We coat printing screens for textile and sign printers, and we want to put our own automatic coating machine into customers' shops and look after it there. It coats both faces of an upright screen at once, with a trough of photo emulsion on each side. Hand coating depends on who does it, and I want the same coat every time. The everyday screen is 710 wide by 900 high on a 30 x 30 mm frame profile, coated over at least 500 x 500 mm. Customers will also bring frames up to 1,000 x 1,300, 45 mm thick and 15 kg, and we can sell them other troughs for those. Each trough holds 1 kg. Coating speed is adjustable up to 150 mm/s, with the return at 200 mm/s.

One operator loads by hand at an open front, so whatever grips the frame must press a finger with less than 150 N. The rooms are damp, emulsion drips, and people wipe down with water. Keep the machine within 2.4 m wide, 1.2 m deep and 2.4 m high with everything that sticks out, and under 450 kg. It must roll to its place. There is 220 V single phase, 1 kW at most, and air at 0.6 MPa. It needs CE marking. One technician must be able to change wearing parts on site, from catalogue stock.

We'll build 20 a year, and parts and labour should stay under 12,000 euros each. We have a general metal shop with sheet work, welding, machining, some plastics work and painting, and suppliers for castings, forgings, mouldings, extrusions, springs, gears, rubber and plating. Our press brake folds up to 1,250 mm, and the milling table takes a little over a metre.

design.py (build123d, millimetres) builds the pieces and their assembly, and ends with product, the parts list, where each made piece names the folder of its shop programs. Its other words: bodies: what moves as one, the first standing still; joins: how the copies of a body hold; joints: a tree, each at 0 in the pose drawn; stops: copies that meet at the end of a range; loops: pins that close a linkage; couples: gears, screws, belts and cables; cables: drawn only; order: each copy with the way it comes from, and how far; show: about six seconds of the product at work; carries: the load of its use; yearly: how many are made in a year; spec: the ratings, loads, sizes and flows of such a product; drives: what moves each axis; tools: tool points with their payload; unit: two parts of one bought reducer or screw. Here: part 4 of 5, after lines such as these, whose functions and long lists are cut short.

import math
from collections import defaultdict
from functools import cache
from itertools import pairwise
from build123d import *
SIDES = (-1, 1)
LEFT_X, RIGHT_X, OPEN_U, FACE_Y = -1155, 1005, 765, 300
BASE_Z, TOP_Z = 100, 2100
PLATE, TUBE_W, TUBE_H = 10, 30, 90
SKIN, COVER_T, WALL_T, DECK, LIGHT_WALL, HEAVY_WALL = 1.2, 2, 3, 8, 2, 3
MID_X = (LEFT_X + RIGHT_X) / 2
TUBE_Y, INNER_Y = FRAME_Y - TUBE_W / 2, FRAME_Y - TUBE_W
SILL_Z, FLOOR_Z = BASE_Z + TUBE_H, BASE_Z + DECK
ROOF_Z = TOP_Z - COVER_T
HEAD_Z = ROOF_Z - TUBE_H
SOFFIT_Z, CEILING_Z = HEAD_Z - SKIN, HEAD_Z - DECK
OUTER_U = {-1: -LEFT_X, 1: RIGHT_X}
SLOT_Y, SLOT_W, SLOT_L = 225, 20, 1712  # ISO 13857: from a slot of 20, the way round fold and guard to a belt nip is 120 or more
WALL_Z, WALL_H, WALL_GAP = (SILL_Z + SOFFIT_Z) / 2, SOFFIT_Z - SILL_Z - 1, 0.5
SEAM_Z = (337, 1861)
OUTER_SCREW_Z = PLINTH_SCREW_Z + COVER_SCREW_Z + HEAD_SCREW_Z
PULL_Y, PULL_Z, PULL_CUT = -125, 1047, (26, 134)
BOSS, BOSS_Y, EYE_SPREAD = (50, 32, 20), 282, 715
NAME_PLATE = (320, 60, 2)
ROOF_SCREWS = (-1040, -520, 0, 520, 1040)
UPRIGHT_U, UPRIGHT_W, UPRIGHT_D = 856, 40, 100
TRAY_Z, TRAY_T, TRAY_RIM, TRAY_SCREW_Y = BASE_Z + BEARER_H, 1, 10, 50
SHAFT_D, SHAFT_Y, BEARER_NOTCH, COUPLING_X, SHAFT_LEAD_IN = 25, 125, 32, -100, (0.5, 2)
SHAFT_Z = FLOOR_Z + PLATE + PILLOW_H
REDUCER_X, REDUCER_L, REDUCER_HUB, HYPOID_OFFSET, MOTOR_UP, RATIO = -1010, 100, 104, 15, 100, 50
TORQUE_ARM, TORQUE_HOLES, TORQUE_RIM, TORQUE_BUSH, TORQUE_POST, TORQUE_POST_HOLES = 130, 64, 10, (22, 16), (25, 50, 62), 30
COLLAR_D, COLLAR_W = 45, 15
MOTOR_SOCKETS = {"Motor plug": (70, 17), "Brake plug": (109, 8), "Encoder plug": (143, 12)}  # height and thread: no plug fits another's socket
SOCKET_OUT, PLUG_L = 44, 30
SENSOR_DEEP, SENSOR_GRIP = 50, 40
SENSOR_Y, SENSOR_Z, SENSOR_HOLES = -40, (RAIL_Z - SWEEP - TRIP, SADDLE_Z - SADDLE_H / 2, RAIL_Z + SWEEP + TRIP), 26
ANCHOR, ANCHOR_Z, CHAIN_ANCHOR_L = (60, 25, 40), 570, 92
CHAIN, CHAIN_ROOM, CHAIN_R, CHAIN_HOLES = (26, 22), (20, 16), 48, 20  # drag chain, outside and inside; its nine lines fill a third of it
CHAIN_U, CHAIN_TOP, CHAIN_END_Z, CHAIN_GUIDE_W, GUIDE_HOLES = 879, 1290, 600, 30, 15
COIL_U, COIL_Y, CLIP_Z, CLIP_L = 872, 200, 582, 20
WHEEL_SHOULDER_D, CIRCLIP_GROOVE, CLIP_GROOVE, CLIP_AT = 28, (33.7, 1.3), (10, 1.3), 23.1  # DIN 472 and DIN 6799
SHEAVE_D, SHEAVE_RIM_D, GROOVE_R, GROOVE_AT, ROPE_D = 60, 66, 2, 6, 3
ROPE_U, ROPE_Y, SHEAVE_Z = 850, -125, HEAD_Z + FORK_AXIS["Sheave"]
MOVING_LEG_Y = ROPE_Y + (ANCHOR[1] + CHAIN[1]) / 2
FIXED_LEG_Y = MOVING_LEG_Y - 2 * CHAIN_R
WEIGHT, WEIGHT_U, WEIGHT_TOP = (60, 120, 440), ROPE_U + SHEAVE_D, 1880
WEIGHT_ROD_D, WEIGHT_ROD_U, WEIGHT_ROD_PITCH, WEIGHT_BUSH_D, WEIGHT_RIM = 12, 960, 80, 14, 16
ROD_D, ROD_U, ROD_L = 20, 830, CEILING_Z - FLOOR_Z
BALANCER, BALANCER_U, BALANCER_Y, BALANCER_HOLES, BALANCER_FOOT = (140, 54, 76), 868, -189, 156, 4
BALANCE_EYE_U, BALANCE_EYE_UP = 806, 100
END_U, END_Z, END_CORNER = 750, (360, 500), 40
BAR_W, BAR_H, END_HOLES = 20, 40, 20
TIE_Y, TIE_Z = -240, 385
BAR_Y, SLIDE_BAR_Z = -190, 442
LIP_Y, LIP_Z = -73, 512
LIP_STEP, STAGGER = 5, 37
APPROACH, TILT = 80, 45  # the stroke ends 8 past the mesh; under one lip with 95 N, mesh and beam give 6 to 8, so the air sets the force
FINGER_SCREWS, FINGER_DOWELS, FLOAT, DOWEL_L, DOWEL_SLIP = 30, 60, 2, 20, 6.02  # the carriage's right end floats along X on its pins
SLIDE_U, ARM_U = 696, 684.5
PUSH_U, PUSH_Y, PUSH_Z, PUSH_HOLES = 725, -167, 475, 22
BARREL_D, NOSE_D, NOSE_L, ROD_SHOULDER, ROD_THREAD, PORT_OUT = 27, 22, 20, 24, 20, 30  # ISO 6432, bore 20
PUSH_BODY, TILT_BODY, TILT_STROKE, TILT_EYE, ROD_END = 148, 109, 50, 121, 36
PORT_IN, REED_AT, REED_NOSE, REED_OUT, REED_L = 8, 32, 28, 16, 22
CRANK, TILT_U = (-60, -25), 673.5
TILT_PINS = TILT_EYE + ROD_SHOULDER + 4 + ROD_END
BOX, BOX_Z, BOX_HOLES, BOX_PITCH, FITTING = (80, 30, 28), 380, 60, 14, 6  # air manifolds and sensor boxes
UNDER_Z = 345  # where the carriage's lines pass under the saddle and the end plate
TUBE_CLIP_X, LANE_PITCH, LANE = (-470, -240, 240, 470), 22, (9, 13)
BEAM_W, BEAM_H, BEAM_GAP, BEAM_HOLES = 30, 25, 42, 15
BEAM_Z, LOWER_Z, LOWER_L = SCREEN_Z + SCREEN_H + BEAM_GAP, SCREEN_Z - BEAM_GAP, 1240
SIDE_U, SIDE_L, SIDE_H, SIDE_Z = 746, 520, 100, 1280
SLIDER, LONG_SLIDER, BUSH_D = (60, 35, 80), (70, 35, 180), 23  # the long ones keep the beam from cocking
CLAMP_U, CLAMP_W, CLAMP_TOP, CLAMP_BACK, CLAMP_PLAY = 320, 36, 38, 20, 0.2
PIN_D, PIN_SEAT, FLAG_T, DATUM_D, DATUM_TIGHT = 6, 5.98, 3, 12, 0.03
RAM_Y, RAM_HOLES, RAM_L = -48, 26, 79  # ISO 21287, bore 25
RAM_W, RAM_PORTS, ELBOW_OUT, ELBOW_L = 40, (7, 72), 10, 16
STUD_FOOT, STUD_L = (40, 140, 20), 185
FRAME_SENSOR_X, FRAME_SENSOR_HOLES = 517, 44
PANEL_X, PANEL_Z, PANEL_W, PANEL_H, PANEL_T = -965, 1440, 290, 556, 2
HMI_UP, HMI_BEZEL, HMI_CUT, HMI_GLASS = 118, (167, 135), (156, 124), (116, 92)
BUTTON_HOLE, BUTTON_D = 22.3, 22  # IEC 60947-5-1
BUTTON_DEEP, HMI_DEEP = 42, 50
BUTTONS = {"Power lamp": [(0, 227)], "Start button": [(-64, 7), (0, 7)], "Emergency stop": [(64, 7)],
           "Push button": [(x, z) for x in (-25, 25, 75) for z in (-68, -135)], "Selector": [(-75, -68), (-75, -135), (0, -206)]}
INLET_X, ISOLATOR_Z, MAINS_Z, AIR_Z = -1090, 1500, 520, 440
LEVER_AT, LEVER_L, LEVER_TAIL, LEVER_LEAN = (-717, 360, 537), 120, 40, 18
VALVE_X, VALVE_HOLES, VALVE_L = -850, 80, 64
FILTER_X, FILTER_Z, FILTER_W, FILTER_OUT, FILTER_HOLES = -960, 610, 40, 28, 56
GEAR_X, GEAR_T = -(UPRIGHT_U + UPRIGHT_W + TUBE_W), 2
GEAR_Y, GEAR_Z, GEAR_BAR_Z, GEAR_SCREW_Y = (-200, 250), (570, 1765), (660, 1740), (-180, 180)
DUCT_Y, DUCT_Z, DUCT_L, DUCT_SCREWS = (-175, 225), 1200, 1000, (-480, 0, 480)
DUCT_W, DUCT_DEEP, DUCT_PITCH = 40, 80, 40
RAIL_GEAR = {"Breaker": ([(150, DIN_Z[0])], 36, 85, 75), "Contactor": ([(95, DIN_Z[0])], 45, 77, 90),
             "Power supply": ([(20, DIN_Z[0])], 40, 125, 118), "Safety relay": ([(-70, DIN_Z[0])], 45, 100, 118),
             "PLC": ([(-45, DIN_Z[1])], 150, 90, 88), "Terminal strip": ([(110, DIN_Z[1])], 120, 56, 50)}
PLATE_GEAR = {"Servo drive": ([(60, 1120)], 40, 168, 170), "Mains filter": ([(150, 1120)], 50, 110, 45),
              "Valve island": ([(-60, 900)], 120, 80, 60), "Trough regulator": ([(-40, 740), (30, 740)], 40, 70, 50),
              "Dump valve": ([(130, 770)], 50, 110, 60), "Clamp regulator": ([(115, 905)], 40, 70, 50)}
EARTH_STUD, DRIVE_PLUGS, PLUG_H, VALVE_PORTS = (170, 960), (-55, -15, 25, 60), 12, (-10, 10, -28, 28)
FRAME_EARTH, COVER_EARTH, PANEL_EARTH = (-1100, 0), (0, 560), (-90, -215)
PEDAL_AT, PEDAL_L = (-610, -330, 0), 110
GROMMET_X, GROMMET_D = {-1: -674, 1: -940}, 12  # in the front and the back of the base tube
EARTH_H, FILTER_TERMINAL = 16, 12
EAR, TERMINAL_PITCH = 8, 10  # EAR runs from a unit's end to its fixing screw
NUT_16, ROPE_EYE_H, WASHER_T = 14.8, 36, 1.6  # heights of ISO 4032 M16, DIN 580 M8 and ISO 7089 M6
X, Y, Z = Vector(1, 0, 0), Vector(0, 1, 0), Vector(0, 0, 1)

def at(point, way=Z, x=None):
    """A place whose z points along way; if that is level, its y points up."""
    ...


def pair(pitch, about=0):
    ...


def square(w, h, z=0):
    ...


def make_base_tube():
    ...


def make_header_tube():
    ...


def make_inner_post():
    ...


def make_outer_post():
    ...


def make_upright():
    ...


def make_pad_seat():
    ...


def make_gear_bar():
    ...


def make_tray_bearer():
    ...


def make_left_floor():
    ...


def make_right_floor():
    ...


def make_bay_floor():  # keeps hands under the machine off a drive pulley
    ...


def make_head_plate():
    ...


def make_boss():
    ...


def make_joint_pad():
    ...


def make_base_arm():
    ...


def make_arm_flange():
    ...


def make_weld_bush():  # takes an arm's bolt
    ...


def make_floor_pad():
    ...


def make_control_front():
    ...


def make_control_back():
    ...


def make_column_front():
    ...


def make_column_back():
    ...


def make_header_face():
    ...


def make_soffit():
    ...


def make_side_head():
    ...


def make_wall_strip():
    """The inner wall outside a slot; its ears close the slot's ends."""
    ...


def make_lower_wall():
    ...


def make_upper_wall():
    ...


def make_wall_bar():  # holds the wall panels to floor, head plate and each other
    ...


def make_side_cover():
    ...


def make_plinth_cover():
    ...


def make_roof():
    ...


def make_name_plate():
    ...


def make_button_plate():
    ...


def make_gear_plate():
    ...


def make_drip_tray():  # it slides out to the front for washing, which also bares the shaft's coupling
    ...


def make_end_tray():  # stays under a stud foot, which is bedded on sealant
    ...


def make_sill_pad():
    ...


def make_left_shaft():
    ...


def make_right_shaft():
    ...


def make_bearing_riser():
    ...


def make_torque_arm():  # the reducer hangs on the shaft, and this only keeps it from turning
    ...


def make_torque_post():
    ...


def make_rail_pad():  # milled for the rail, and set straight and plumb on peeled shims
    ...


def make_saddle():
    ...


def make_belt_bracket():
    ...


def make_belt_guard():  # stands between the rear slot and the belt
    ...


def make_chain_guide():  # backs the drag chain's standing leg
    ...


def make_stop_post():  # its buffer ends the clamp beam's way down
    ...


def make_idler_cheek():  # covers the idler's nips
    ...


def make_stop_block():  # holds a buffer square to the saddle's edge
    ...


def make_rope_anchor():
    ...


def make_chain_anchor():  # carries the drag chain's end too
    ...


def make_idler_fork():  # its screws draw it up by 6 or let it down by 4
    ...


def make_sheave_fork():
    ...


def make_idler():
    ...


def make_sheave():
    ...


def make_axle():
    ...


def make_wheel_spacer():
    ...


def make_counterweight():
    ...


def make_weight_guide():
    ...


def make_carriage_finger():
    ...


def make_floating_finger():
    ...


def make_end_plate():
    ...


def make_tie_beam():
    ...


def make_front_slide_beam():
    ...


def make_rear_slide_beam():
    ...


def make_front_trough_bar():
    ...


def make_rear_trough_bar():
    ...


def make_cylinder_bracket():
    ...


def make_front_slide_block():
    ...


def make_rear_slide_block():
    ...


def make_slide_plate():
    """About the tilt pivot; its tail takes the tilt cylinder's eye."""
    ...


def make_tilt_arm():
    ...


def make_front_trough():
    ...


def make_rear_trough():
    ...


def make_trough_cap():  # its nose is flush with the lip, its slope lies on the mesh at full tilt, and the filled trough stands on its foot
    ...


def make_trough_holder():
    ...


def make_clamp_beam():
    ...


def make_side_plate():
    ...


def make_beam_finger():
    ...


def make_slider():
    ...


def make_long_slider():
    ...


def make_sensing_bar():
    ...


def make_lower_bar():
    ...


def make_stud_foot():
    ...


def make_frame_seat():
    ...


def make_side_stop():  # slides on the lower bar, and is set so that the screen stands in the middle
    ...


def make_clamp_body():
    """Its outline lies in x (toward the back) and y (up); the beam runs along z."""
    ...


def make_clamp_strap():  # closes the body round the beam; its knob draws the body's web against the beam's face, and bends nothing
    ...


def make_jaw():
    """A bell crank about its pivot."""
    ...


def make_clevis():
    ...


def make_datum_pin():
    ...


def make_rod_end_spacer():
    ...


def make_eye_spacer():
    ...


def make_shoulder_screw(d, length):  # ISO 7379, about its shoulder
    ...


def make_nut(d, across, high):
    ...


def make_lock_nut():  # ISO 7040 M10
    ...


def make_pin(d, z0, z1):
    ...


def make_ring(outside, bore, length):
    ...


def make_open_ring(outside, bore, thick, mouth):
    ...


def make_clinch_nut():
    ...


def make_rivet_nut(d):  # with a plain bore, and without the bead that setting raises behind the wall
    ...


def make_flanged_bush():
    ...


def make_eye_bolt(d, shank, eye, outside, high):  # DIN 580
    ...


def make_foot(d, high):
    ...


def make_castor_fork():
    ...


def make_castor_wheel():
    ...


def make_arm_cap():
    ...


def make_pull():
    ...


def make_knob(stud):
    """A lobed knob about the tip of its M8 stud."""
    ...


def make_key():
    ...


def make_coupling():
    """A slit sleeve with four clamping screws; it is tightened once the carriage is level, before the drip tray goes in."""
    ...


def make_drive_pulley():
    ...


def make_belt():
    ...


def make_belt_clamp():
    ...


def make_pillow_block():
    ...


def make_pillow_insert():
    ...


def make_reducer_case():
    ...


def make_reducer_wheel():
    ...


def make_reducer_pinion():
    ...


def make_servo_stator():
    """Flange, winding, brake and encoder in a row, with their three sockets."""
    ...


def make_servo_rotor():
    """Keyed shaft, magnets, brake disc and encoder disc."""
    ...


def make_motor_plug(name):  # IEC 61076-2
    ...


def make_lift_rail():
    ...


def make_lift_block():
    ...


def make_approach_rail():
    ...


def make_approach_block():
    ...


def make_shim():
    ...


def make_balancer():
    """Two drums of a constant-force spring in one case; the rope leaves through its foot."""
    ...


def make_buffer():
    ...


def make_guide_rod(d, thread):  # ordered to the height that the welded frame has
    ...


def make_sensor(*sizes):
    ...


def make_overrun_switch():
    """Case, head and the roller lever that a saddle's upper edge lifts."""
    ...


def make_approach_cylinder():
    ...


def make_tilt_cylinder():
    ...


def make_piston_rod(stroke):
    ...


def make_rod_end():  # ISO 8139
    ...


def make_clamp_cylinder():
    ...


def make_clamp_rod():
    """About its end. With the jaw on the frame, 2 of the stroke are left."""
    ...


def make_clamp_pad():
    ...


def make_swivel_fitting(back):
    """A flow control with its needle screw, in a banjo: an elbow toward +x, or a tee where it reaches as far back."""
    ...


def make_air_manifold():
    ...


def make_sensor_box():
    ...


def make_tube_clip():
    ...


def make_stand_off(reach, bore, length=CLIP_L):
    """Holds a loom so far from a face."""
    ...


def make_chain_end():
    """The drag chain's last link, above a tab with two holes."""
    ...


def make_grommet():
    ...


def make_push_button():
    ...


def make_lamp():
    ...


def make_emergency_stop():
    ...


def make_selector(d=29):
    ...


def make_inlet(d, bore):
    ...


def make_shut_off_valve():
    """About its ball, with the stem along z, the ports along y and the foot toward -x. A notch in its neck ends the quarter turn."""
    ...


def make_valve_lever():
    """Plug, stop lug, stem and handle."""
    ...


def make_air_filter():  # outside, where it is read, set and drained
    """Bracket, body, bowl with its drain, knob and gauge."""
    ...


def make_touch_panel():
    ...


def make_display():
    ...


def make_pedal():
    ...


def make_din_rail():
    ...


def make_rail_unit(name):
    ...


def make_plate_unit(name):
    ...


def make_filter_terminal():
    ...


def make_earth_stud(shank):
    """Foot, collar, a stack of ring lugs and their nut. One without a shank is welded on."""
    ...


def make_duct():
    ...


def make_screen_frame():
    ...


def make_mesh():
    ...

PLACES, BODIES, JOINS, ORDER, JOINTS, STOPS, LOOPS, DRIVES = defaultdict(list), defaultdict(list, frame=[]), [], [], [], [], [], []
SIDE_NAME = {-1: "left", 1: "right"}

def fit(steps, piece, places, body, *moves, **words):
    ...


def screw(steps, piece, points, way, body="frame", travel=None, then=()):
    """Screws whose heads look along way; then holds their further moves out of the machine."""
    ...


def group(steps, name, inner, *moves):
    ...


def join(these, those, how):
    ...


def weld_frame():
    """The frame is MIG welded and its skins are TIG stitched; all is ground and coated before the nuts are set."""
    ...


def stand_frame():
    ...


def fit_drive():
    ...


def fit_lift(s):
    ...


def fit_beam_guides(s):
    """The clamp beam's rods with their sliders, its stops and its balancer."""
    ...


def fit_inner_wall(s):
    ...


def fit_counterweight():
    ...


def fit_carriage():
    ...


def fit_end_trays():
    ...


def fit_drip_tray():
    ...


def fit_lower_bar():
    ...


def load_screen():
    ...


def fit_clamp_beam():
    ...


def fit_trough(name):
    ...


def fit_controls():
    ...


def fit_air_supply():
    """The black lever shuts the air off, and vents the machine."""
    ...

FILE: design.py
def fit_covers():
    for s in SIDES:
        on = lambda y, z, under=0: Vector(s * (OUTER_U[s] - under), y, z)
        fit(ORDER, "Plinth cover", [at(on(0, BASE_Z, COVER_T / 2), X)], "frame", X * s * 40)
        fit(ORDER, "Side head", [at(on(0, SEAM_Z[1], COVER_T / 2), X)], "frame", X * s * 40)
        steps = []
        cover = fit(steps, "Side cover", [at(on(0, SEAM_Z[0], COVER_T / 2), X)], "frame")
        if s < 0:
            join(screw(steps, "Cover earth stud", [on(*COVER_EARTH, COVER_T)], X, travel=20), cover, "weld")
        join(fit(steps, "Pull", [at(on(PULL_Y, PULL_Z), X * s)], "frame", X * s * 40), cover, "snap")
        group(ORDER, f"{SIDE_NAME[s]} cover", steps, X * s * 60)
        screw(ORDER, "Button screw M4x12", [on(f * TUBE_Y, z) for f in SIDES for z in OUTER_SCREW_Z], X * s)
    fit(ORDER, "Roof", [(MID_X, 0, ROOF_Z + COVER_T / 2)], "frame", Z * 60)
    screw(ORDER, "Button screw M4x12", [(MID_X + x, f * TUBE_Y, TOP_Z) for x in ROOF_SCREWS for f in SIDES], Z)
    fit(ORDER, "Lifting eye", [at((MID_X + s * EYE_SPREAD, f * BOSS_Y, ROOF_Z + BOSS[2]), Z, Y if s > 0 else X) for s in SIDES for f in SIDES], "frame", Z * 40)
    join(fit(ORDER, "Name plate", [at((MID_X, -FACE_Y - NAME_PLATE[2] / 2, (SOFFIT_Z + TOP_Z) / 2), -Y)], "frame", Y * -20), ["Header face-1"], "glue")
    fit(ORDER, "Pedal", [PEDAL_AT], "frame", Y * -300)


weld_frame()
stand_frame()
fit_drive()
for side in SIDES:
    fit_lift(side)
    fit_beam_guides(side)
    fit_inner_wall(side)
fit_counterweight()
fit_end_trays()
fit_carriage()
fit_lower_bar()
load_screen()
fit_clamp_beam()
fit_trough("Rear")
fit_trough("Front")
fit_drip_tray()
fit_controls()
fit_air_supply()
fit_covers()


# Ropes, cables and air tubes. Their thimbles, ferrules and ties are left out

CABLES = []
HOSE_D, LEAD_D, LAY, COIL_R, RISING_COIL_R, BEND = 4, 3, 4.2, 12, 20, 3.5
HOSE, LEAD, PIPE = "black plastic", "dark grey plastic", "blue plastic"
MAINS, DC, EARTH = (2.8, ("brown plastic", "blue plastic")), (2, ("red plastic", "black plastic")), "green plastic"
SIGNAL_DUCT, POWER_DUCT = DUCT_Y
TURN_U = 810  # where lines turn into a slot
INSIDE_U, MANIFOLD_Y = END_U - BOX_PITCH / 2, TIE_Y + (BAR_W + BOX[2]) / 2
CHAIN_FEED, BEAM_FEED, LOWER_FEED = (-110, 780, 106), (175, 800, 96), (160, 800, 116)  # where tubes gather before the gear plate
HANK_AT, HANK_R, RISER_X = (-110, -20), (135, 110), -420  # spare tube that lies on the tray
BEHIND_Y, BEHIND_UP = (BEAM_W / 2 + CLAMP_BACK) / 2, 8.5  # where a line passes between a beam and a clamp's strap


def cable(d, finish, *route):
    """A line along corner points. A name in the route is the body that carries the next points, and a number their bend radius."""
    body, radius, corners = "frame", BEND * d, []
    for item in route:
        if isinstance(item, str):
            body = item
        elif isinstance(item, (int, float)):
            radius = item
        else:
            corners.append((body, Vector(item), radius))
    legs = [b[1] - a[1] for a, b in pairwise(corners)]
    rooms = [leg.length / (2 if 0 < k < len(legs) - 1 else 1) for k, leg in enumerate(legs)]
    ways = [leg.normalized() for leg in legs]
    stations = [(*corners[0][:2], ways[0])]
    for (body, point, radius), (before, after), room in zip(corners[1:], pairwise(ways), pairwise(rooms)):
        back = min(radius * math.tan(math.radians(before.get_angle(after)) / 2), *room)
        stations += [(body, point - before * back, before), (body, point + after * back, after)]
    stations.append((*corners[-1][:2], ways[-1]))
    stations = [a for a, b in pairwise(stations) if (b[1] - a[1]).length > 1.5] + stations[-1:]
    CABLES.append({"d": d, "finish": finish, "through": [[body, [round(v, 2) for v in point], [round(v, 3) for v in way]] for body, point, way in stations]})


def bundle(offsets, *corners):
    """Lines that lie side by side along the same corners."""
    corners = [Vector(corner) for corner in corners]
    ways = [(b - a).normalized() for a, b in pairwise(corners)]
    lines = []
    for offset in map(Vector, offsets):
        line = [corners[0] + offset]
        for corner, (before, after) in zip(corners[1:], pairwise(ways + ways[-1:])):
            mitre = offset - before * (offset.dot(before + after) / before.dot(before + after))
            offset = mitre - after * mitre.dot(after)
            line.append(corner + mitre)
        lines.append(line)
    return lines


def coil(turns, phase, *spine, radius=COIL_R):
    """The corners of one strand of a coiled tube."""
    axis, corners = Edge.make_spline([Vector(p) for p in spine]), []
    for k in range(4 * turns + 1):
        t, angle = k / (4 * turns), math.tau * (k / 4 + phase)
        corners.append(axis @ t + (Y * math.cos(angle) + (axis % t).cross(Y) * math.sin(angle)) * radius * math.sqrt(2))
    return [corners[0] - (axis % 0) * 2 * COIL_R, *corners, corners[-1] + (axis % 1) * 2 * COIL_R]


def gear(y, z, deep):
    """A point so far in front of the gear plate."""
    return Vector(GEAR_X - GEAR_T - deep, y, z)


def terminal(name, k, slot, deep, duct=None):
    """From a slot of the ducts, counted up from their middle, to the unit's terminal k on the side that faces it."""
    ((y, z), *_), w, h, _ = (RAIL_GEAR | PLATE_GEAR)[name]
    y, level = y + (k - (w // 11 - 1) / 2) * TERMINAL_PITCH, DUCT_Z + slot * DUCT_PITCH
    way = [gear(y, level, deep), gear(y, z + math.copysign(h / 2, level - z), deep)]
    return [gear(duct, level, deep), *way] if duct else way


def from_plc(k, toward):
    """From an input under the PLC to a place above the point toward."""
    bend, mouth = terminal("PLC", k, 1, 70)
    return [mouth, bend, (toward.X, toward.Y, bend.Z)]


def hang_ropes():
    over, eye = SHEAVE_Z + SHEAVE_D / 2, ANCHOR_Z + ANCHOR[2] / 2 + ROPE_EYE_H
    for s in SIDES:
        y = ROPE_Y + s * GROOVE_AT
        cable(ROPE_D, "steel", (SHEAVE_D - ROPE_D) / 2, "carriage", (s * ROPE_U, ROPE_Y, eye), "frame", (s * ROPE_U, y, CEILING_Z), (s * ROPE_U, y, over),
              (WEIGHT_U, y, over), (WEIGHT_U, y, CEILING_Z), "counterweight", (WEIGHT_U, ROPE_Y + s * ROPE_D / 2, WEIGHT_TOP + ROPE_EYE_H))
        cable(2, "steel", (s * BALANCE_EYE_U, BALANCER_Y, HEAD_Z), "beam", (s * BALANCE_EYE_U, BALANCER_Y, SIDE_Z + BALANCE_EYE_UP + ROPE_EYE_H / 2 - 1))

def wire_power():
    links = [(MAINS, 20, None, ("Breaker", 0, 8), ("Contactor", 0, 8)), (MAINS, 30, None, ("Breaker", 0, 7.5), ("Power supply", 0, 7.5)),
             (MAINS, 20, POWER_DUCT, ("Contactor", 0, 12), ("Mains filter", 1, 0)), (MAINS, 20, None, ("Mains filter", 1, -5), ("Servo drive", 0, -5)),
             (DC, 30, POWER_DUCT, ("Power supply", 0, 12), ("Terminal strip", 8, 6)), (DC, 12, None, ("Terminal strip", 0, 6), ("PLC", 11, 6)),
             (DC, 20, None, ("Terminal strip", 2, 7), ("Safety relay", 0, 7)), (DC, 50, None, ("Safety relay", 0, 12.5), ("Contactor", 2, 12.5)),
             (DC, 68, None, ("Safety relay", 0, 7.5), ("PLC", 9, 7.5)), (DC, 58, None, ("Contactor", 2, 13), ("Safety relay", 0, 13))]
    for (d, cores), deep, duct, (source, a, lane_a), (load, b, lane_b) in links:
        for k, finish in enumerate(cores):
            cable(d, finish, *terminal(source, a + k, lane_a, deep + 4 * k, duct)[::-1], *terminal(load, b + k, lane_b, deep + 4 * k, duct))

    def from_back(k, z, deep):
        x = INLET_X + 5 * (k - 1)
        return [(x, FACE_Y - BUTTON_DEEP, z), (x, POWER_DUCT, z), gear(POWER_DUCT, z, deep)]

    d, cores = MAINS
    for k, finish in enumerate(cores):
        cable(d, finish, *from_back(k, MAINS_Z + 4 * k, 40 + 4 * k), *from_back(k, ISOLATOR_Z - 3 - 3 * k, 40 + 4 * k)[::-1])
        cable(d, finish, *from_back(k, ISOLATOR_Z + 3 + 3 * k, 40 + 4 * k), *terminal("Breaker", k, 12, 40 + 4 * k, POWER_DUCT))
    stud = lambda deep: [gear(*EARTH_STUD, deep), gear(*EARTH_STUD, EARTH_H)]
    cable(d, EARTH, *from_back(2, MAINS_Z - 4, 27), gear(POWER_DUCT, EARTH_STUD[1], 27), *stud(27))
    cable(d, EARTH, *terminal("Power supply", 2, 7, 50, POWER_DUCT)[::-1], gear(POWER_DUCT, EARTH_STUD[1], 50), *stud(50))
    for name, k, deep in (("Servo drive", 2, 30), ("Mains filter", 0, 36)):
        cable(d, EARTH, *terminal(name, k, -6, deep)[::-1], *stud(deep))
    frame = [(*FRAME_EARTH, FLOOR_Z + up) for up in (200, EARTH_H)]
    cover, board = Vector(LEFT_X + COVER_T + EARTH_H, *COVER_EARTH), Vector(PANEL_X + PANEL_EARTH[0], EARTH_H - FACE_Y, PANEL_Z + PANEL_EARTH[1])
    cable(d, EARTH, *stud(42)[::-1], *[gear(POWER_DUCT, z, 42) for z in (EARTH_STUD[1], GEAR_Z[0])], (*FRAME_EARTH, MAINS_Z), frame[1])
    cable(d, EARTH, cover, cover + X * 25, cover + Vector(25, -200, -300), *frame)
    cable(d, EARTH, board, board + Y * 40, board + Vector(-45, 40, -600), *frame)

    ((y, z),), _, _, deep = PLATE_GEAR["Servo drive"]
    motor = Vector(REDUCER_X, SHAFT_Y + HYPOID_OFFSET - SOCKET_OUT - PLUG_L, SHAFT_Z + MOTOR_UP)
    plug = lambda k: [gear(y, z + DRIVE_PLUGS[k], deep + PLUG_H + out) for out in (0, 30)]
    from_drive = lambda k, duct: [*plug(k), *[gear(duct, z + DRIVE_PLUGS[k], out) for out in (deep + PLUG_H + 30, 65)]]
    leads = [(7, "orange plastic", from_drive(0, POWER_DUCT - 10)), (5, LEAD, terminal("Safety relay", 2, 12, 73, POWER_DUCT + 10)[::-1]),
             (6, HOSE, from_drive(2, SIGNAL_DUCT - 10))]
    for k, ((d, finish, start), (up, _)) in enumerate(zip(leads, MOTOR_SOCKETS.values())):
        socket, low = motor + Z * up, 480 - 10 * k
        drop = socket - Y * (55 - 14 * k)
        cable(d, finish, *start, (start[-1].X, start[-1].Y, low), (drop.X, drop.Y, low), drop, socket)
    cable(5, "yellow plastic", *from_drive(1, POWER_DUCT), *terminal("Safety relay", 3, 12, 65, POWER_DUCT))
    bend, mouth = terminal("PLC", 12, 1.5, 60)
    cable(6, LEAD, *plug(3), gear(y, bend.Z, deep + PLUG_H + 30), bend, mouth)


def wire_signals():
    def from_panel(x, z, deep, slot, layer):
        back = Vector(PANEL_X + x, deep - FACE_Y - PANEL_T, PANEL_Z + z)
        return [back, back + Y * 22, gear(SIGNAL_DUCT - 36, DUCT_Z + slot * DUCT_PITCH, layer)]

    d, cores = DC
    for k, (x, z) in enumerate(spot for name, spots in BUTTONS.items() if name != "Emergency stop" for spot in spots):
        for s, finish in zip(SIDES, cores):
            deep = 22 + 4 * k + s
            cable(d, finish, *from_panel(x - 5 * s, z, BUTTON_DEEP, 6, deep), *terminal("PLC", k, 6, deep))
    for k, (x, z) in enumerate(BUTTONS["Start button"]):  # their lamps
        for s, finish in zip(SIDES, cores):
            deep = 40 + 4 * k + s
            cable(d, finish, *from_panel(x, z - 5 * s, BUTTON_DEEP, 2, deep), *terminal("PLC", 8 + k, 2, deep))
    cable(5, "yellow plastic", *from_panel(*BUTTONS["Emergency stop"][0], BUTTON_DEEP, 8, 40), *terminal("Safety relay", 0, 8, 40))
    cable(6, LEAD, *from_panel(0, HMI_UP, HMI_DEEP, 7, 70), *terminal("PLC", 0, 7, 70))
    for k, z in enumerate(SENSOR_Z):
        side, deep = Vector(22 - UPRIGHT_U, SENSOR_Y - 9, z), 12 + 4 * k
        cable(LEAD_D, LEAD, side, side - Y * 13, gear(side.Y - 13, z, deep), gear(SIGNAL_DUCT, z, deep), *terminal("PLC", k, 2, deep, SIGNAL_DUCT))
    cable(5, LEAD, *terminal("PLC", 4, 2, 50, SIGNAL_DUCT)[::-1], *terminal("Valve island", 1, -6, 50, SIGNAL_DUCT))
    cable(LEAD_D, LEAD, *terminal("PLC", 11, 2, 55, POWER_DUCT)[::-1], *terminal("Dump valve", 3, -9, 55, POWER_DUCT))
    cable(LEAD_D, "yellow plastic", *terminal("Safety relay", 3, 12, 12, POWER_DUCT)[::-1], *terminal("Dump valve", 2, -9, 12, POWER_DUCT))
    cable(LEAD_D, "yellow plastic", *terminal("Safety relay", 2, 8, 56, SIGNAL_DUCT)[::-1], *terminal("Valve island", 0, -6, 56, SIGNAL_DUCT))
    places, _, h, _ = PLATE_GEAR["Trough regulator"]
    for k, (y, z) in enumerate(places):
        deep = 30 + 4 * k
        cable(LEAD_D, LEAD, *terminal("PLC", 6 + k, 2, deep, SIGNAL_DUCT)[::-1], gear(SIGNAL_DUCT, z - h, deep), gear(y, z - h, deep), gear(y, z - h / 2, deep))


def wire_pedal():
    heel, z = Vector(PEDAL_AT) + Vector(0, PEDAL_L / 2, 14), BASE_Z + TUBE_H / 2
    deep = GEAR_X - GEAR_T - GROMMET_X[1]
    slack = [heel + Vector(p) for p in ((0, 0, 0), (0, 30, 0), (45, 10, 25), (10, -40, 60))] + [(GROMMET_X[-1], -FACE_Y - 20, z - up) for up in (45, 0)]
    cable(HOSE_D, "grey plastic", *slack, *[(x, -TUBE_Y, z) for x in GROMMET_X.values()], gear(SIGNAL_DUCT, z, deep), *terminal("PLC", 3, 2, deep, SIGNAL_DUCT))


def valve_port(valve, port, toward):
    """Out of a valve's fitting, as far from the gear plate as the point toward."""
    ((y, z),), w, _, deep = PLATE_GEAR["Valve island"]
    mouth = gear(y + (valve - 2) * w / 5, z + VALVE_PORTS[port], deep + FITTING)
    return [mouth, (toward.X, mouth.Y, mouth.Z)]


def pipe_air():
    """From the shut-off valve through the filter to the dump valve, and on to the valves and regulators. The clamps are fed from the dump valve's inlet side."""
    def flank(name, side, up, reach, deep, copy=0):
        places, w, _, _ = PLATE_GEAR[name]
        y, z = places[copy]
        return [gear(y + side * (w / 2 + out), z + up, deep) for out in (0, reach)]

    _, y, z = LEVER_AT
    port = lambda side: [(FILTER_X + side * (FILTER_W / 2 + out), FACE_Y + FILTER_OUT, FILTER_Z) for out in (40, 0)]
    cable(8, PIPE, (VALVE_X, y, z + VALVE_L / 2), (VALVE_X, y, FILTER_Z), *port(1))
    cable(8, PIPE, *port(-1)[::-1], *[(x, y + 10, AIR_Z) for x in (port(-1)[0][0], INLET_X)], (INLET_X, FACE_Y + 28, AIR_Z))
    mouth, bend = flank("Dump valve", 1, 30, 37, 30)
    cable(8, PIPE, (INLET_X, FACE_Y - BUTTON_DEEP, AIR_Z), (INLET_X, bend.Y, AIR_Z), (INLET_X, bend.Y, bend.Z), bend, mouth)
    cable(8, PIPE, *flank("Dump valve", -1, 45, 45, 30), *flank("Valve island", 1, -20, 60, 30)[::-1])
    ((y, z),), _, h, _ = PLATE_GEAR["Clamp regulator"]
    ((_, dump),), _, dump_h, _ = PLATE_GEAR["Dump valve"]
    cable(6, PIPE, gear(y, dump + dump_h / 2, 35), gear(y, z - h / 2, 35))
    cable(6, PIPE, flank("Clamp regulator", -1, 10, 0, 30)[0], flank("Valve island", 1, 15, 0, 30)[0])
    ((_, island),), _, island_h, _ = PLATE_GEAR["Valve island"]
    places, _, h, _ = PLATE_GEAR["Trough regulator"]
    for k, (y, z) in enumerate(places):
        mouth, _ = flank("Dump valve", -1, 30, 0, 18 + 12 * k)
        cable(6, PIPE, mouth, (mouth.X, y, mouth.Z), (mouth.X, y, z + h / 2))
        mouth, bend = flank("Trough regulator", -1, 0, 21, 40, k)
        cable(6, PIPE, mouth, bend, (bend.X, bend.Y, island - island_h / 2))


def socket(s, f, k, reach):
    """From so far away into socket k of a sensor box."""
    u, z = pair(BOX_PITCH)[k // 3], (k % 3 - 1) * BOX_PITCH
    return [(s * (END_U - BOX[2] / 2 + u), f * y, BOX_Z + z) for y in (-reach, -BOX[0] / 2 - FITTING)]


def lane(f, x, level, k):
    """Where line k lies in the upper or the lower channel of a tie beam's clips."""
    y, z, _ = (square(LAY, LAY) + [(1.5 * LAY, 0, 0)])[k]
    return x, f * (TIE_Y + (BAR_W + LANE[0]) / 2 + y), TIE_Z + level * LANE_PITCH / 2 + z


def fill_drag_chain():
    """Eight tubes run to the manifolds on the tie beams, and the bus cable to the left sensor box and on to the right one."""
    chain, start, low = [(-CHAIN_U, y, CHAIN_TOP) for y in (FIXED_LEG_Y, MOVING_LEG_Y)], gear(*CHAIN_FEED), GEAR_Z[0] - 60
    cable(CHAIN[1], HOSE, CHAIN_R, (-CHAIN_U, FIXED_LEG_Y, CHAIN_END_Z + 1.5 * CLIP_L), *chain,
          "carriage", (-CHAIN_U, MOVING_LEG_Y, ANCHOR_Z + 1.5 * CLIP_L))
    lines = bundle([(a * LAY, b * LAY, 0) for a in (-1, 0, 1) for b in (-1, 0, 1)], start, (start.X, start.Y, low), (start.X, FIXED_LEG_Y, low), (-CHAIN_U, FIXED_LEG_Y, low),
                   *chain, (-CHAIN_U, MOVING_LEG_Y, UNDER_Z), (-TURN_U, MOVING_LEG_Y, UNDER_Z), (-TURN_U, -SLOT_Y, UNDER_Z), (-INSIDE_U, -SLOT_Y, UNDER_Z))
    chained = lambda line: [*line[:4], CHAIN_R + LAY, *line[4:6], BEND * HOSE_D, "carriage", *line[6:9]]
    trunk = lines.pop(4)
    cable(HOSE_D, LEAD, *from_plc(5, start), *chained(trunk), trunk[-1], (-INSIDE_U, ROPE_Y, UNDER_Z), *socket(-1, 1, 3, 85))
    for f in (1, -1):
        for k in range(4):
            line, x, dip = lines.pop(0), (k - 1.5) * BOX_PITCH, UNDER_Z - k * LAY
            turn = line[-1] + X * (7 + k * LAY)
            across = [(turn.X, SLOT_Y - k * LAY, UNDER_Z)] if f < 0 else []
            cable(HOSE_D, HOSE, *valve_port(k // 2 + 1 - f, k % 2, line[0]), *chained(line), turn, *across, lane(f, 90 - END_U, -1, k), lane(f, -200, -1, k),
                  (-120, f * MANIFOLD_Y, dip), (x, f * MANIFOLD_Y, dip), (x, f * MANIFOLD_Y, TIE_Z - BOX[1] / 2 - FITTING))
    link = lambda s: [*socket(s, -1, 3, -MANIFOLD_Y)[::-1], lane(-1, s * 600, 1, 4), lane(-1, s * 150, 1, 4), lane(-1, s * 90, 2, 4)]
    cable(HOSE_D, LEAD, "carriage", *link(-1), *link(1)[::-1])
    switch = Vector(-END_U - PLATE / 2, 15 - SLOT_Y, END_Z[1] + 7)
    cable(LEAD_D, LEAD, "carriage", switch, switch + Y * 10, switch + Vector(12, 32, 0), switch + Vector(12, 32, -85), *socket(-1, 1, 2, 150))


def pipe_trough(face, s):
    """From a manifold to the two cylinders at one end, and from their reed switches to the sensor box. The tilt cylinder's lines sag, to follow the slide."""
    f, inset, rise = (1, 0, 0) if face == "front" else (-1, STAGGER, LIP_STEP)
    on = lambda u, y, z: (s * u, f * y, z + rise)
    slide, case = f"{face} slide", f"{face} {SIDE_NAME[s]} barrel"
    u, y, nose = TILT_U - inset, LIP_Y + CRANK[0], LIP_Z + CRANK[1] - TILT_PINS + TILT_EYE

    def tilt(k, z, sag):
        return [lane(f, s * (u - 150), 1, k), on(u - 115, y - 78, z - sag), slide, on(u - 65, y - 70, z - sag),
                case, on(u - 35, y - 55, z), on(u, y - 55, z), on(u, y - PORT_OUT, z)]

    def push(k, short, port, z):
        return [lane(f, s * (PUSH_U - short - 40), 1, k), on(PUSH_U - short, MANIFOLD_Y - 3, z), on(PUSH_U, port, z), on(PUSH_U, port, PUSH_Z - PORT_OUT)]

    branches = [tilt(0, nose + PORT_IN - TILT_BODY, 22), push(1, 45, PUSH_Y + PORT_IN - PUSH_BODY, TIE_Z + 35),
                tilt(2, nose - PORT_IN, 75), push(3, 0, PUSH_Y - PORT_IN, TIE_Z + 13)]
    for k, ((a, b, _), branch) in enumerate(zip(square(BOX_PITCH, BOX_PITCH), branches)):
        outlet = [(s * (BOX[0] / 2 + FITTING + out), f * (MANIFOLD_Y + a), TIE_Z + b) for out in (0, 30)]
        cable(HOSE_D, HOSE, "carriage", *outlet, lane(f, s * 140, 1, k), *branch)
    low, past = nose + REED_AT - TILT_BODY, SLIDE_U + 2 * PLATE
    for k, z in enumerate((low, nose - REED_NOSE)):
        sag = low - 35 + k * LAY
        cable(LEAD_D, LEAD, case, on(u, y - REED_OUT, z), on(u, y - 40, z), slide, on(u + 25, y - 45, sag),
              "carriage", on(past, y - 75, sag), on(past, BAR_Y, sag + 57), *socket(s, f, k, 150))
    end, z = PUSH_Y + REED_AT - PUSH_BODY + REED_L / 2, PUSH_Z - REED_OUT + 2
    cable(LEAD_D, LEAD, "carriage", on(PUSH_U, end, z), on(PUSH_U, end + 30, z), on(INSIDE_U, -200, z - 6), *socket(s, f, 4, 200))
    end = PUSH_Y - REED_NOSE
    cable(LEAD_D, LEAD, "carriage", on(PUSH_U, end, z - 2), on(PUSH_U, end, z - 20), on(INSIDE_U, -190, z - 45), *socket(s, f, 5, 190))


def ram_port(x, side, z):
    return [(x + side * out, RAM_Y + RAM_W / 2 + ELBOW_OUT, z) for out in (ELBOW_L + BEND * HOSE_D, ELBOW_L)]


def pipe_clamp_beam():
    """Coiled tubes let the beam rise and the clamps slide. Tees lead them on from clamp to clamp, and the closing line to the pressure sensor."""
    four, top = square(LAY, LAY), SIDE_Z + SIDE_H / 2 + 5
    start, low = gear(*BEAM_FEED), GEAR_Z[0] - 40
    feeds = bundle(four, start, (start.X, start.Y, low), (-COIL_U, COIL_Y, low), (-COIL_U, COIL_Y, CLIP_Z + 40))
    tails = bundle(four, (-COIL_U, COIL_Y, top - 30), (-COIL_U, COIL_Y, top), (-TURN_U, COIL_Y - 5, top), (-TURN_U, SLOT_Y, top),
                   (-SIDE_U - PLATE / 2, SLOT_Y, top), (-SIDE_U - PLATE / 2, 25, top))
    lying, spine = BEAM_Z + BEAM_H / 2 + COIL_R + HOSE_D, [(-COIL_U, COIL_Y, z) for z in (CLIP_Z + 90, top - 80)]
    for k, (feed, tail) in zip((3, 0, 1, 2), zip(feeds, tails)):
        rising = [*feed, RISING_COIL_R, *coil(10, k / 4 + 0.125, *spine, radius=RISING_COIL_R), BEND * HOSE_D, "beam", *tail]
        if k == 3:
            bend, mouth = terminal("Safety relay", 3, 8, 100)
            cable(HOSE_D, "yellow plastic", mouth, bend, (feed[0].X, feed[0].Y, bend.Z), *rising[:-3], (tail[2].X, tail[2].Y, SIDE_Z + 30))
            continue
        if k == 2:
            behind = [(x, BEHIND_Y, z) for x, z in ((-715, top), (-680, BEAM_Z + BEHIND_UP), (FRAME_SENSOR_X - 110, BEAM_Z + BEHIND_UP), (FRAME_SENSOR_X - 80, lying))]
            cable(HOSE_D, LEAD, *from_plc(10, feed[0]), *rising, *behind, *[(FRAME_SENSOR_X - x, 0, lying) for x in (55, 32)])
            continue
        z = BEAM_Z + CLAMP_TOP + RAM_PORTS[k]
        cable(HOSE_D, HOSE, *valve_port(4, k, feed[0]), feed[0] + Z * 70, *rising,
              *coil(30, k / 2 + 0.125, (-680, 0, lying + 7), (-605, 0, lying + 9), (-520, 0, lying + 1), (-415, -5, lying + 19)), *ram_port(-CLAMP_U, -1, z))
        cable(HOSE_D, HOSE, "beam", *ram_port(-CLAMP_U, 1, z)[::-1],
              *coil(50, k / 2, (-210, -5, lying + 21), (-90, 0, lying + 1), (15, 0, lying + 6), (140, 0, lying + 1), (235, -5, lying + 25)), *ram_port(CLAMP_U, -1, z))
    cable(HOSE_D, HOSE, "beam", *ram_port(CLAMP_U, 1, z)[::-1], *[(FRAME_SENSOR_X - x, -7, lying) for x in (120, 32)])


def pipe_lower_clamp():
    start, over, low, deck = gear(*LOWER_FEED), GEAR_Z[0] - 120, WALL_Z - SLOT_L / 2 + 11, TRAY_Z + TRAY_T + 6
    runs = bundle([(x, 0, 0) for x in pair(LAY)], start, (start.X, start.Y, over), (GEAR_X, COIL_Y, over), (GEAR_X, COIL_Y, low),
                  (-TURN_U, COIL_Y - 5, low), (-TURN_U, SLOT_Y, low), (-680, SLOT_Y, low), (-520, SLOT_Y, deck))
    for k, (s, run) in enumerate(zip(SIDES, runs)):
        hank = [(*(middle + (r - LAY * (j + k)) * wave(j * math.tau / 8) for middle, r, wave in zip(HANK_AT, HANK_R, (math.sin, math.cos))), deck + j / 3)
                for j in range(13)]
        level = LOWER_Z - BEHIND_UP
        up = [(RISER_X, s * BEHIND_Y, z) for z in (deck, level)]
        along = [(-285, -BEHIND_Y, level)] if s < 0 else [(260, BEHIND_Y, level), (290, BEHIND_Y, LOWER_Z - 28), (290, -35, LOWER_Z - 28)]
        cable(HOSE_D, HOSE, *valve_port(4, k + 2, run[0]), run[0] + Z * 50, *run, 150, *hank, BEND * HOSE_D, *up, *along,
              *coil(30, 0.5, (s * 225, -35, LOWER_Z + 12), (s * 135, -35, LOWER_Z - 3), (s * 85, -35, LOWER_Z + 5)), *ram_port(0, s, LOWER_Z - CLAMP_TOP - RAM_PORTS[k]))


hang_ropes()
wire_power()
wire_signals()
wire_pedal()
pipe_air()
fill_drag_chain()
for side in SIDES:
    pipe_trough("front", side)
    pipe_trough("rear", side)
pipe_clamp_beam()
pipe_lower_clamp()

if __name__ == "__main__":
    assembly = Compound(children=[
        *[place * make_base_tube() for place in PLACES["Base tube"]],  # Base tube
        *[place * make_header_tube() for place in PLACES["Header tube"]],  # Header tube
        *[place * make_inner_post() for place in PLACES["Inner post"]],  # Inner post
        *[place * make_outer_post() for place in PLACES["Outer post"]],  # Outer post
        *[place * make_upright() for place in PLACES["Upright"]],  # Upright
        *[place * make_rail_pad() for place in PLACES["Rail pad"]],  # Rail pad
        *[place * make_pad_seat() for place in PLACES["Pad seat"]],  # Pad seat
        *[place * make_gear_bar() for place in PLACES["Gear bar"]],  # Gear bar
        *[place * make_tray_bearer() for place in PLACES["Tray bearer"]],  # Tray bearer
        *[place * make_left_floor() for place in PLACES["Left floor"]],  # Left floor
        *[place * make_right_floor() for place in PLACES["Right floor"]],  # Right floor
        *[place * make_head_plate() for place in PLACES["Head plate"]],  # Head plate
        *[place * make_boss() for place in PLACES["Boss"]],  # Boss
        *[place * make_weld_bush() for place in PLACES["Weld bush"]],  # Weld bush
        *[place * make_joint_pad() for place in PLACES["Joint pad"]],  # Joint pad
        *[place * make_sill_pad() for place in PLACES["Sill pad"]],  # Sill pad
        *[place * make_base_arm() for place in PLACES["Base arm"]],  # Base arm
        *[place * make_arm_flange() for place in PLACES["Arm flange"]],  # Arm flange
        *[place * make_control_front() for place in PLACES["Control front"]],  # Control front
        *[place * make_control_back() for place in PLACES["Control back"]],  # Control back
        *[place * make_column_front() for place in PLACES["Column front"]],  # Column front
        *[place * make_column_back() for place in PLACES["Column back"]],  # Column back
        *[place * make_header_face() for place in PLACES["Header face"]],  # Header face
        *[place * make_soffit() for place in PLACES["Soffit"]],  # Soffit
        *[place * make_bay_floor() for place in PLACES["Bay floor"]],  # Bay floor
        *[place * make_button_plate() for place in PLACES["Button plate"]],  # Button plate
        *[place * make_side_head() for place in PLACES["Side head"]],  # Side head
        *[place * make_wall_strip() for place in PLACES["Wall strip"]],  # Wall strip
        *[place * make_lower_wall() for place in PLACES["Lower wall"]],  # Lower wall
        *[place * make_upper_wall() for place in PLACES["Upper wall"]],  # Upper wall
        *[place * make_wall_bar() for place in PLACES["Wall bar"]],  # Wall bar
        *[place * make_side_cover() for place in PLACES["Side cover"]],  # Side cover
        *[place * make_plinth_cover() for place in PLACES["Plinth cover"]],  # Plinth cover
        *[place * make_roof() for place in PLACES["Roof"]],  # Roof
        *[place * make_idler_cheek() for place in PLACES["Idler cheek"]],  # Idler cheek
        *[place * make_bearing_riser() for place in PLACES["Bearing riser"]],  # Bearing riser
        *[place * make_torque_arm() for place in PLACES["Torque arm"]],  # Torque arm
        *[place * make_torque_post() for place in PLACES["Torque post"]],  # Torque post
        *[place * make_counterweight() for place in PLACES["Counterweight"]],  # Counterweight
        *[place * make_sensing_bar() for place in PLACES["Sensing bar"]],  # Sensing bar
        *[place * make_saddle() for place in PLACES["Saddle"]],  # Saddle
        *[place * make_belt_bracket() for place in PLACES["Belt bracket"]],  # Belt bracket
        *[place * make_belt_guard() for place in PLACES["Belt guard"]],  # Belt guard
        *[place * make_stop_block() for place in PLACES["Stop block"]],  # Stop block
        *[place * make_stop_post() for place in PLACES["Stop post"]],  # Stop post
        *[place * make_chain_guide() for place in PLACES["Chain guide"]],  # Chain guide
        *[place * make_chain_anchor() for place in PLACES["Chain anchor"]],  # Chain anchor
        *[place * make_rope_anchor() for place in PLACES["Rope anchor"]],  # Rope anchor
        *[place * make_idler_fork() for place in PLACES["Idler fork"]],  # Idler fork
        *[place * make_sheave_fork() for place in PLACES["Sheave fork"]],  # Sheave fork
        *[place * make_idler() for place in PLACES["Idler"]],  # Idler
        *[place * make_sheave() for place in PLACES["Sheave"]],  # Sheave
        *[place * make_carriage_finger() for place in PLACES["Carriage finger"]],  # Carriage finger
        *[place * make_floating_finger() for place in PLACES["Floating finger"]],  # Floating finger
        *[place * make_end_plate() for place in PLACES["End plate"]],  # End plate
        *[place * make_tie_beam() for place in PLACES["Tie beam"]],  # Tie beam
        *[place * make_front_slide_beam() for place in PLACES["Front slide beam"]],  # Front slide beam
        *[place * make_rear_slide_beam() for place in PLACES["Rear slide beam"]],  # Rear slide beam
        *[place * make_front_trough_bar() for place in PLACES["Front trough bar"]],  # Front trough bar
        *[place * make_rear_trough_bar() for place in PLACES["Rear trough bar"]],  # Rear trough bar
        *[place * make_cylinder_bracket() for place in PLACES["Cylinder bracket"]],  # Cylinder bracket
        *[place * make_front_slide_block() for place in PLACES["Front slide block"]],  # Front slide block
        *[place * make_rear_slide_block() for place in PLACES["Rear slide block"]],  # Rear slide block
        *[place * make_slide_plate() for place in PLACES["Slide plate"]],  # Slide plate
        *[place * make_tilt_arm() for place in PLACES["Tilt arm"]],  # Tilt arm
        *[place * make_trough_holder() for place in PLACES["Trough holder"]],  # Trough holder
        *[place * make_clamp_beam() for place in PLACES["Clamp beam"]],  # Clamp beam
        *[place * make_side_plate() for place in PLACES["Side plate"]],  # Side plate
        *[place * make_beam_finger() for place in PLACES["Beam finger"]],  # Beam finger
        *[place * make_slider() for place in PLACES["Slider"]],  # Slider
        *[place * make_long_slider() for place in PLACES["Long slider"]],  # Long slider
        *[place * make_lower_bar() for place in PLACES["Lower bar"]],  # Lower bar
        *[place * make_stud_foot() for place in PLACES["Stud foot"]],  # Stud foot
        *[place * make_frame_seat() for place in PLACES["Frame seat"]],  # Frame seat
        *[place * make_clamp_body() for place in PLACES["Clamp body"]],  # Clamp body
        *[place * make_clamp_strap() for place in PLACES["Clamp strap"]],  # Clamp strap
        *[place * make_side_stop() for place in PLACES["Side stop"]],  # Side stop
        *[place * make_front_trough() for place in PLACES["Front trough"]],  # Front trough
        *[place * make_rear_trough() for place in PLACES["Rear trough"]],  # Rear trough
        *[place * make_drip_tray() for place in PLACES["Drip tray"]],  # Drip tray
        *[place * make_end_tray() for place in PLACES["End tray"]],  # End tray
        *[place * make_jaw() for place in PLACES["Jaw"]],  # Jaw
        *[place * make_axle() for place in PLACES["Axle"]],  # Axle
        *[place * make_wheel_spacer() for place in PLACES["Wheel spacer"]],  # Wheel spacer
        *[place * make_datum_pin() for place in PLACES["Datum pin"]],  # Datum pin
        *[place * make_clevis() for place in PLACES["Clevis"]],  # Clevis
        *[place * make_left_shaft() for place in PLACES["Left shaft"]],  # Left shaft
        *[place * make_right_shaft() for place in PLACES["Right shaft"]],  # Right shaft
        *[place * make_gear_plate() for place in PLACES["Gear plate"]],  # Gear plate
        *[place * make_weight_guide() for place in PLACES["Weight guide"]],  # Weight guide
        *[place * make_trough_cap() for place in PLACES["Trough cap"]],  # Trough cap
        *[place * make_rod_end_spacer() for place in PLACES["Rod end spacer"]],  # Rod end spacer
        *[place * make_eye_spacer() for place in PLACES["Eye spacer"]],  # Eye spacer
        *[place * make_name_plate() for place in PLACES["Name plate"]],  # Name plate
        *[place * make_floor_pad() for place in PLACES["Floor pad"]],  # Floor pad
        *[place * make_foot(80, 147) for place in PLACES["Arm foot"]],  # Arm foot
        *[place * make_foot(55, 122) for place in PLACES["Base foot"]],  # Base foot
        *[place * make_castor_fork() for place in PLACES["Castor fork"]],  # Castor fork
        *[place * make_castor_wheel() for place in PLACES["Castor wheel"]],  # Castor wheel
        *[place * make_arm_cap() for place in PLACES["Arm cap"]],  # Arm cap
        *[place * make_pull() for place in PLACES["Pull"]],  # Pull
        *[place * make_eye_bolt(16, 27, 35, 63, 62) for place in PLACES["Lifting eye"]],  # Lifting eye
        *[place * make_eye_bolt(8, 13, 20, 36, ROPE_EYE_H) for place in PLACES["Rope eye"]],  # Rope eye
        *[place * make_key() for place in PLACES["Key"]],  # Key
        *[place * make_coupling() for place in PLACES["Coupling"]],  # Coupling
        *[place * make_drive_pulley() for place in PLACES["Drive pulley"]],  # Drive pulley
        *[place * make_belt() for place in PLACES["Belt"]],  # Belt
        *[place * make_belt_clamp() for place in PLACES["Belt clamp"]],  # Belt clamp
        *[place * make_pillow_block() for place in PLACES["Pillow block"]],  # Pillow block
        *[place * make_pillow_insert() for place in PLACES["Pillow insert"]],  # Pillow insert
        *[place * make_reducer_case() for place in PLACES["Reducer case"]],  # Reducer case
        *[place * make_reducer_wheel() for place in PLACES["Reducer wheel"]],  # Reducer wheel
        *[place * make_reducer_pinion() for place in PLACES["Reducer pinion"]],  # Reducer pinion
        *[place * make_open_ring(COLLAR_D, SHAFT_D, COLLAR_W, 1.6) for place in PLACES["Shaft collar"]],  # Shaft collar
        *[place * make_ring(TORQUE_BUSH[0], 10.05, TORQUE_BUSH[1]) for place in PLACES["Rubber bush"]],  # Rubber bush
        *[place * make_servo_stator() for place in PLACES["Servo stator"]],  # Servo stator
        *[place * make_motor_plug("Motor plug") for place in PLACES["Motor plug"]],  # Motor plug
        *[place * make_motor_plug("Brake plug") for place in PLACES["Brake plug"]],  # Brake plug
        *[place * make_motor_plug("Encoder plug") for place in PLACES["Encoder plug"]],  # Encoder plug
        *[place * make_servo_rotor() for place in PLACES["Servo rotor"]],  # Servo rotor
        *[place * make_lift_rail() for place in PLACES["Lift rail"]],  # Lift rail
        *[place * make_lift_block() for place in PLACES["Lift block"]],  # Lift block
        *[place * make_shim() for place in PLACES["Shim"]],  # Shim
        *[place * make_approach_rail() for place in PLACES["Approach rail"]],  # Approach rail
        *[place * make_approach_block() for place in PLACES["Approach block"]],  # Approach block
        *[place * make_buffer() for place in PLACES["Buffer"]],  # Buffer
        *[place * make_guide_rod(ROD_D, 8) for place in PLACES["Guide rod"]],  # Guide rod
        *[place * make_guide_rod(WEIGHT_ROD_D, 6) for place in PLACES["Weight rod"]],  # Weight rod
        *[place * make_ring(BUSH_D, ROD_D + 0.1, 10) for place in PLACES["Slider bush"]],  # Slider bush
        *[place * make_ring(WEIGHT_BUSH_D, WEIGHT_ROD_D + 0.1, PLATE) for place in PLACES["Weight bush"]],  # Weight bush
        *[place * make_open_ring(40, ROD_D, 15, 1.6) for place in PLACES["Stop collar"]],  # Stop collar
        *[place * make_balancer() for place in PLACES["Balancer"]],  # Balancer
        *[place * make_flanged_bush() for place in PLACES["Pivot bush"]],  # Pivot bush
        *[place * make_open_ring(CIRCLIP_GROOVE[0], 28, 1.2, 8) for place in PLACES["Circlip"]],  # Circlip
        *[place * make_shoulder_screw(10, 12) for place in PLACES["Pivot screw"]],  # Pivot screw
        *[place * make_shoulder_screw(10, 16) for place in PLACES["Carriage pin"]],  # Carriage pin
        *[place * make_shoulder_screw(10, 16) for place in PLACES["Torque pin"]],  # Torque pin
        *[place * make_shoulder_screw(8, 16) for place in PLACES["Rod end screw"]],  # Rod end screw
        *[place * make_shoulder_screw(8, 30) for place in PLACES["Eye screw"]],  # Eye screw
        *[place * make_approach_cylinder() for place in PLACES["Approach cylinder"]],  # Approach cylinder
        *[place * make_piston_rod(APPROACH) for place in PLACES["Approach rod"]],  # Approach rod
        *[place * make_tilt_cylinder() for place in PLACES["Tilt cylinder"]],  # Tilt cylinder
        *[place * make_piston_rod(TILT_STROKE) for place in PLACES["Tilt rod"]],  # Tilt rod
        *[place * make_rod_end() for place in PLACES["Rod end"]],  # Rod end
        *[place * make_nut(NOSE_D, 32, 8) for place in PLACES["Nose nut"]],  # Nose nut
        *[place * make_clamp_cylinder() for place in PLACES["Clamp cylinder"]],  # Clamp cylinder
        *[place * make_clamp_rod() for place in PLACES["Clamp rod"]],  # Clamp rod

        *[place * make_swivel_fitting(5) for place in PLACES["Elbow"]],  # Elbow
        *[place * make_swivel_fitting(ELBOW_L) for place in PLACES["Tee"]],  # Tee
        *[place * make_rivet_nut(4) for place in PLACES["Rivet nut M4"]],  # Rivet nut M4
        *[place * make_rivet_nut(6) for place in PLACES["Rivet nut M6"]],  # Rivet nut M6
        *[place * make_clamp_pad() for place in PLACES["Clamp pad"]],  # Clamp pad
        *[place * make_air_manifold() for place in PLACES["Air manifold"]],  # Air manifold
        *[place * make_sensor_box() for place in PLACES["Sensor box"]],  # Sensor box
        *[place * make_tube_clip() for place in PLACES["Tube clip"]],  # Tube clip
        *[place * make_chain_end() for place in PLACES["Moving chain end"]],  # Moving chain end
        *[place * make_chain_end() for place in PLACES["Fixed chain end"]],  # Fixed chain end
        *[place * make_stand_off(END_Z[0] - UNDER_Z, 18, PLATE + 1) for place in PLACES["Loom clamp"]],  # Loom clamp
        *[place * make_stand_off(-GEAR_X - COIL_U, 10) for place in PLACES["Coil clip"]],  # Coil clip
        *[place * make_grommet() for place in PLACES["Grommet"]],  # Grommet
        *[place * make_knob(20) for place in PLACES["Thumb screw"]],  # Thumb screw
        *[place * make_knob(80) for place in PLACES["Beam knob"]],  # Beam knob
        *[place * make_knob(20) for place in PLACES["Clamp knob"]],  # Clamp knob
        *[place * make_shut_off_valve() for place in PLACES["Shut-off valve"]],  # Shut-off valve
        *[place * make_valve_lever() for place in PLACES["Valve lever"]],  # Valve lever
        *[place * make_sensor(18, 40, SENSOR_DEEP, SENSOR_HOLES, 4, SENSOR_GRIP) for place in PLACES["Proximity switch"]],  # Proximity switch
        *[place * make_overrun_switch() for place in PLACES["Overrun switch"]],  # Overrun switch
        *[place * make_sensor(10, 30, 20, END_HOLES, 3, 6) for place in PLACES["Stroke switch"]],  # Stroke switch
        *[place * make_sensor(26, 64, 28, FRAME_SENSOR_HOLES, 4, 17) for place in PLACES["Frame sensor"]],  # Frame sensor
        *[place * make_touch_panel() for place in PLACES["Touch panel"]],  # Touch panel
        *[place * make_display() for place in PLACES["Display"]],  # Display
        *[place * make_lamp() for place in PLACES["Power lamp"]],  # Power lamp
        *[place * make_push_button() for place in PLACES["Start button"]],  # Start button
        *[place * make_push_button() for place in PLACES["Push button"]],  # Push button
        *[place * make_emergency_stop() for place in PLACES["Emergency stop"]],  # Emergency stop
        *[place * make_selector() for place in PLACES["Selector"]],  # Selector
        *[place * make_selector(48) for place in PLACES["Isolator"]],  # Isolator
        *[place * make_inlet(26, 21) for place in PLACES["Mains inlet"]],  # Mains inlet
        *[place * make_inlet(18, 8) for place in PLACES["Air inlet"]],  # Air inlet
        *[place * make_nut(BUTTON_D, 27, 5) for place in PLACES["Ring nut"]],  # Ring nut
        *[place * make_pedal() for place in PLACES["Pedal"]],  # Pedal
        *[place * make_din_rail() for place in PLACES["DIN rail"]],  # DIN rail
        *[place * make_duct() for place in PLACES["Duct"]],  # Duct
        *[place * make_rail_unit("Breaker") for place in PLACES["Breaker"]],  # Breaker
        *[place * make_rail_unit("Contactor") for place in PLACES["Contactor"]],  # Contactor
        *[place * make_rail_unit("Power supply") for place in PLACES["Power supply"]],  # Power supply
        *[place * make_rail_unit("Safety relay") for place in PLACES["Safety relay"]],  # Safety relay
        *[place * make_rail_unit("PLC") for place in PLACES["PLC"]],  # PLC
        *[place * make_rail_unit("Terminal strip") for place in PLACES["Terminal strip"]],  # Terminal strip
        *[place * make_plate_unit("Servo drive") for place in PLACES["Servo drive"]],  # Servo drive
        *[place * make_plate_unit("Mains filter") for place in PLACES["Mains filter"]],  # Mains filter
        *[place * make_plate_unit("Valve island") for place in PLACES["Valve island"]],  # Valve island
        *[place * make_plate_unit("Trough regulator") for place in PLACES["Trough regulator"]],  # Trough regulator
        *[place * make_plate_unit("Clamp regulator") for place in PLACES["Clamp regulator"]],  # Clamp regulator
        *[place * make_plate_unit("Dump valve") for place in PLACES["Dump valve"]],  # Dump valve
        *[place * make_air_filter() for place in PLACES["Air filter"]],  # Air filter
        *[place * make_filter_terminal() for place in PLACES["Filter terminal"]],  # Filter terminal
        *[place * make_earth_stud(0) for place in PLACES["Panel earth stud"]],  # Panel earth stud
        *[place * make_earth_stud(0) for place in PLACES["Cover earth stud"]],  # Cover earth stud
        *[place * make_earth_stud(6) for place in PLACES["Earth stud"]],  # Earth stud
        *[place * make_screen_frame() for place in PLACES["Screen frame"]],  # Screen frame
        *[place * make_mesh() for place in PLACES["Mesh"]],  # Mesh
        *[place * make_nut(6, 10, 5.2) for place in PLACES["Nut M6"]],  # Nut M6
        *[place * make_lock_nut() for place in PLACES["Lock nut M10"]],  # Lock nut M10
        *[place * make_nut(8, 13, 6.8) for place in PLACES["Nut M8"]],  # Nut M8
        *[place * make_nut(16, 24, NUT_16) for place in PLACES["Nut M16"]],  # Nut M16
        *[place * make_nut(8, 13, 4) for place in PLACES["Thin nut M8"]],  # Thin nut M8
        *[place * make_ring(12, 6.4, WASHER_T) for place in PLACES["Washer M6"]],  # Washer M6
        *[place * make_clinch_nut() for place in PLACES["Clinch nut"]],  # Clinch nut
        *[place * make_pin(16, -STUD_L, 0) for place in PLACES["Stud"]],  # Stud
        *[place * make_pin(PIN_D, 0, CLAMP_W) for place in PLACES["Jaw pin"]],  # Jaw pin
        *[place * make_pin(PIN_D, 0, 20) for place in PLACES["Clevis pin"]],  # Clevis pin
        *[place * make_pin(PIN_D, 0, DOWEL_L) for place in PLACES["Dowel"]],  # Dowel
        *[place * make_open_ring(20, 10, 1.2, 8.3) for place in PLACES["E-clip"]],  # E-clip
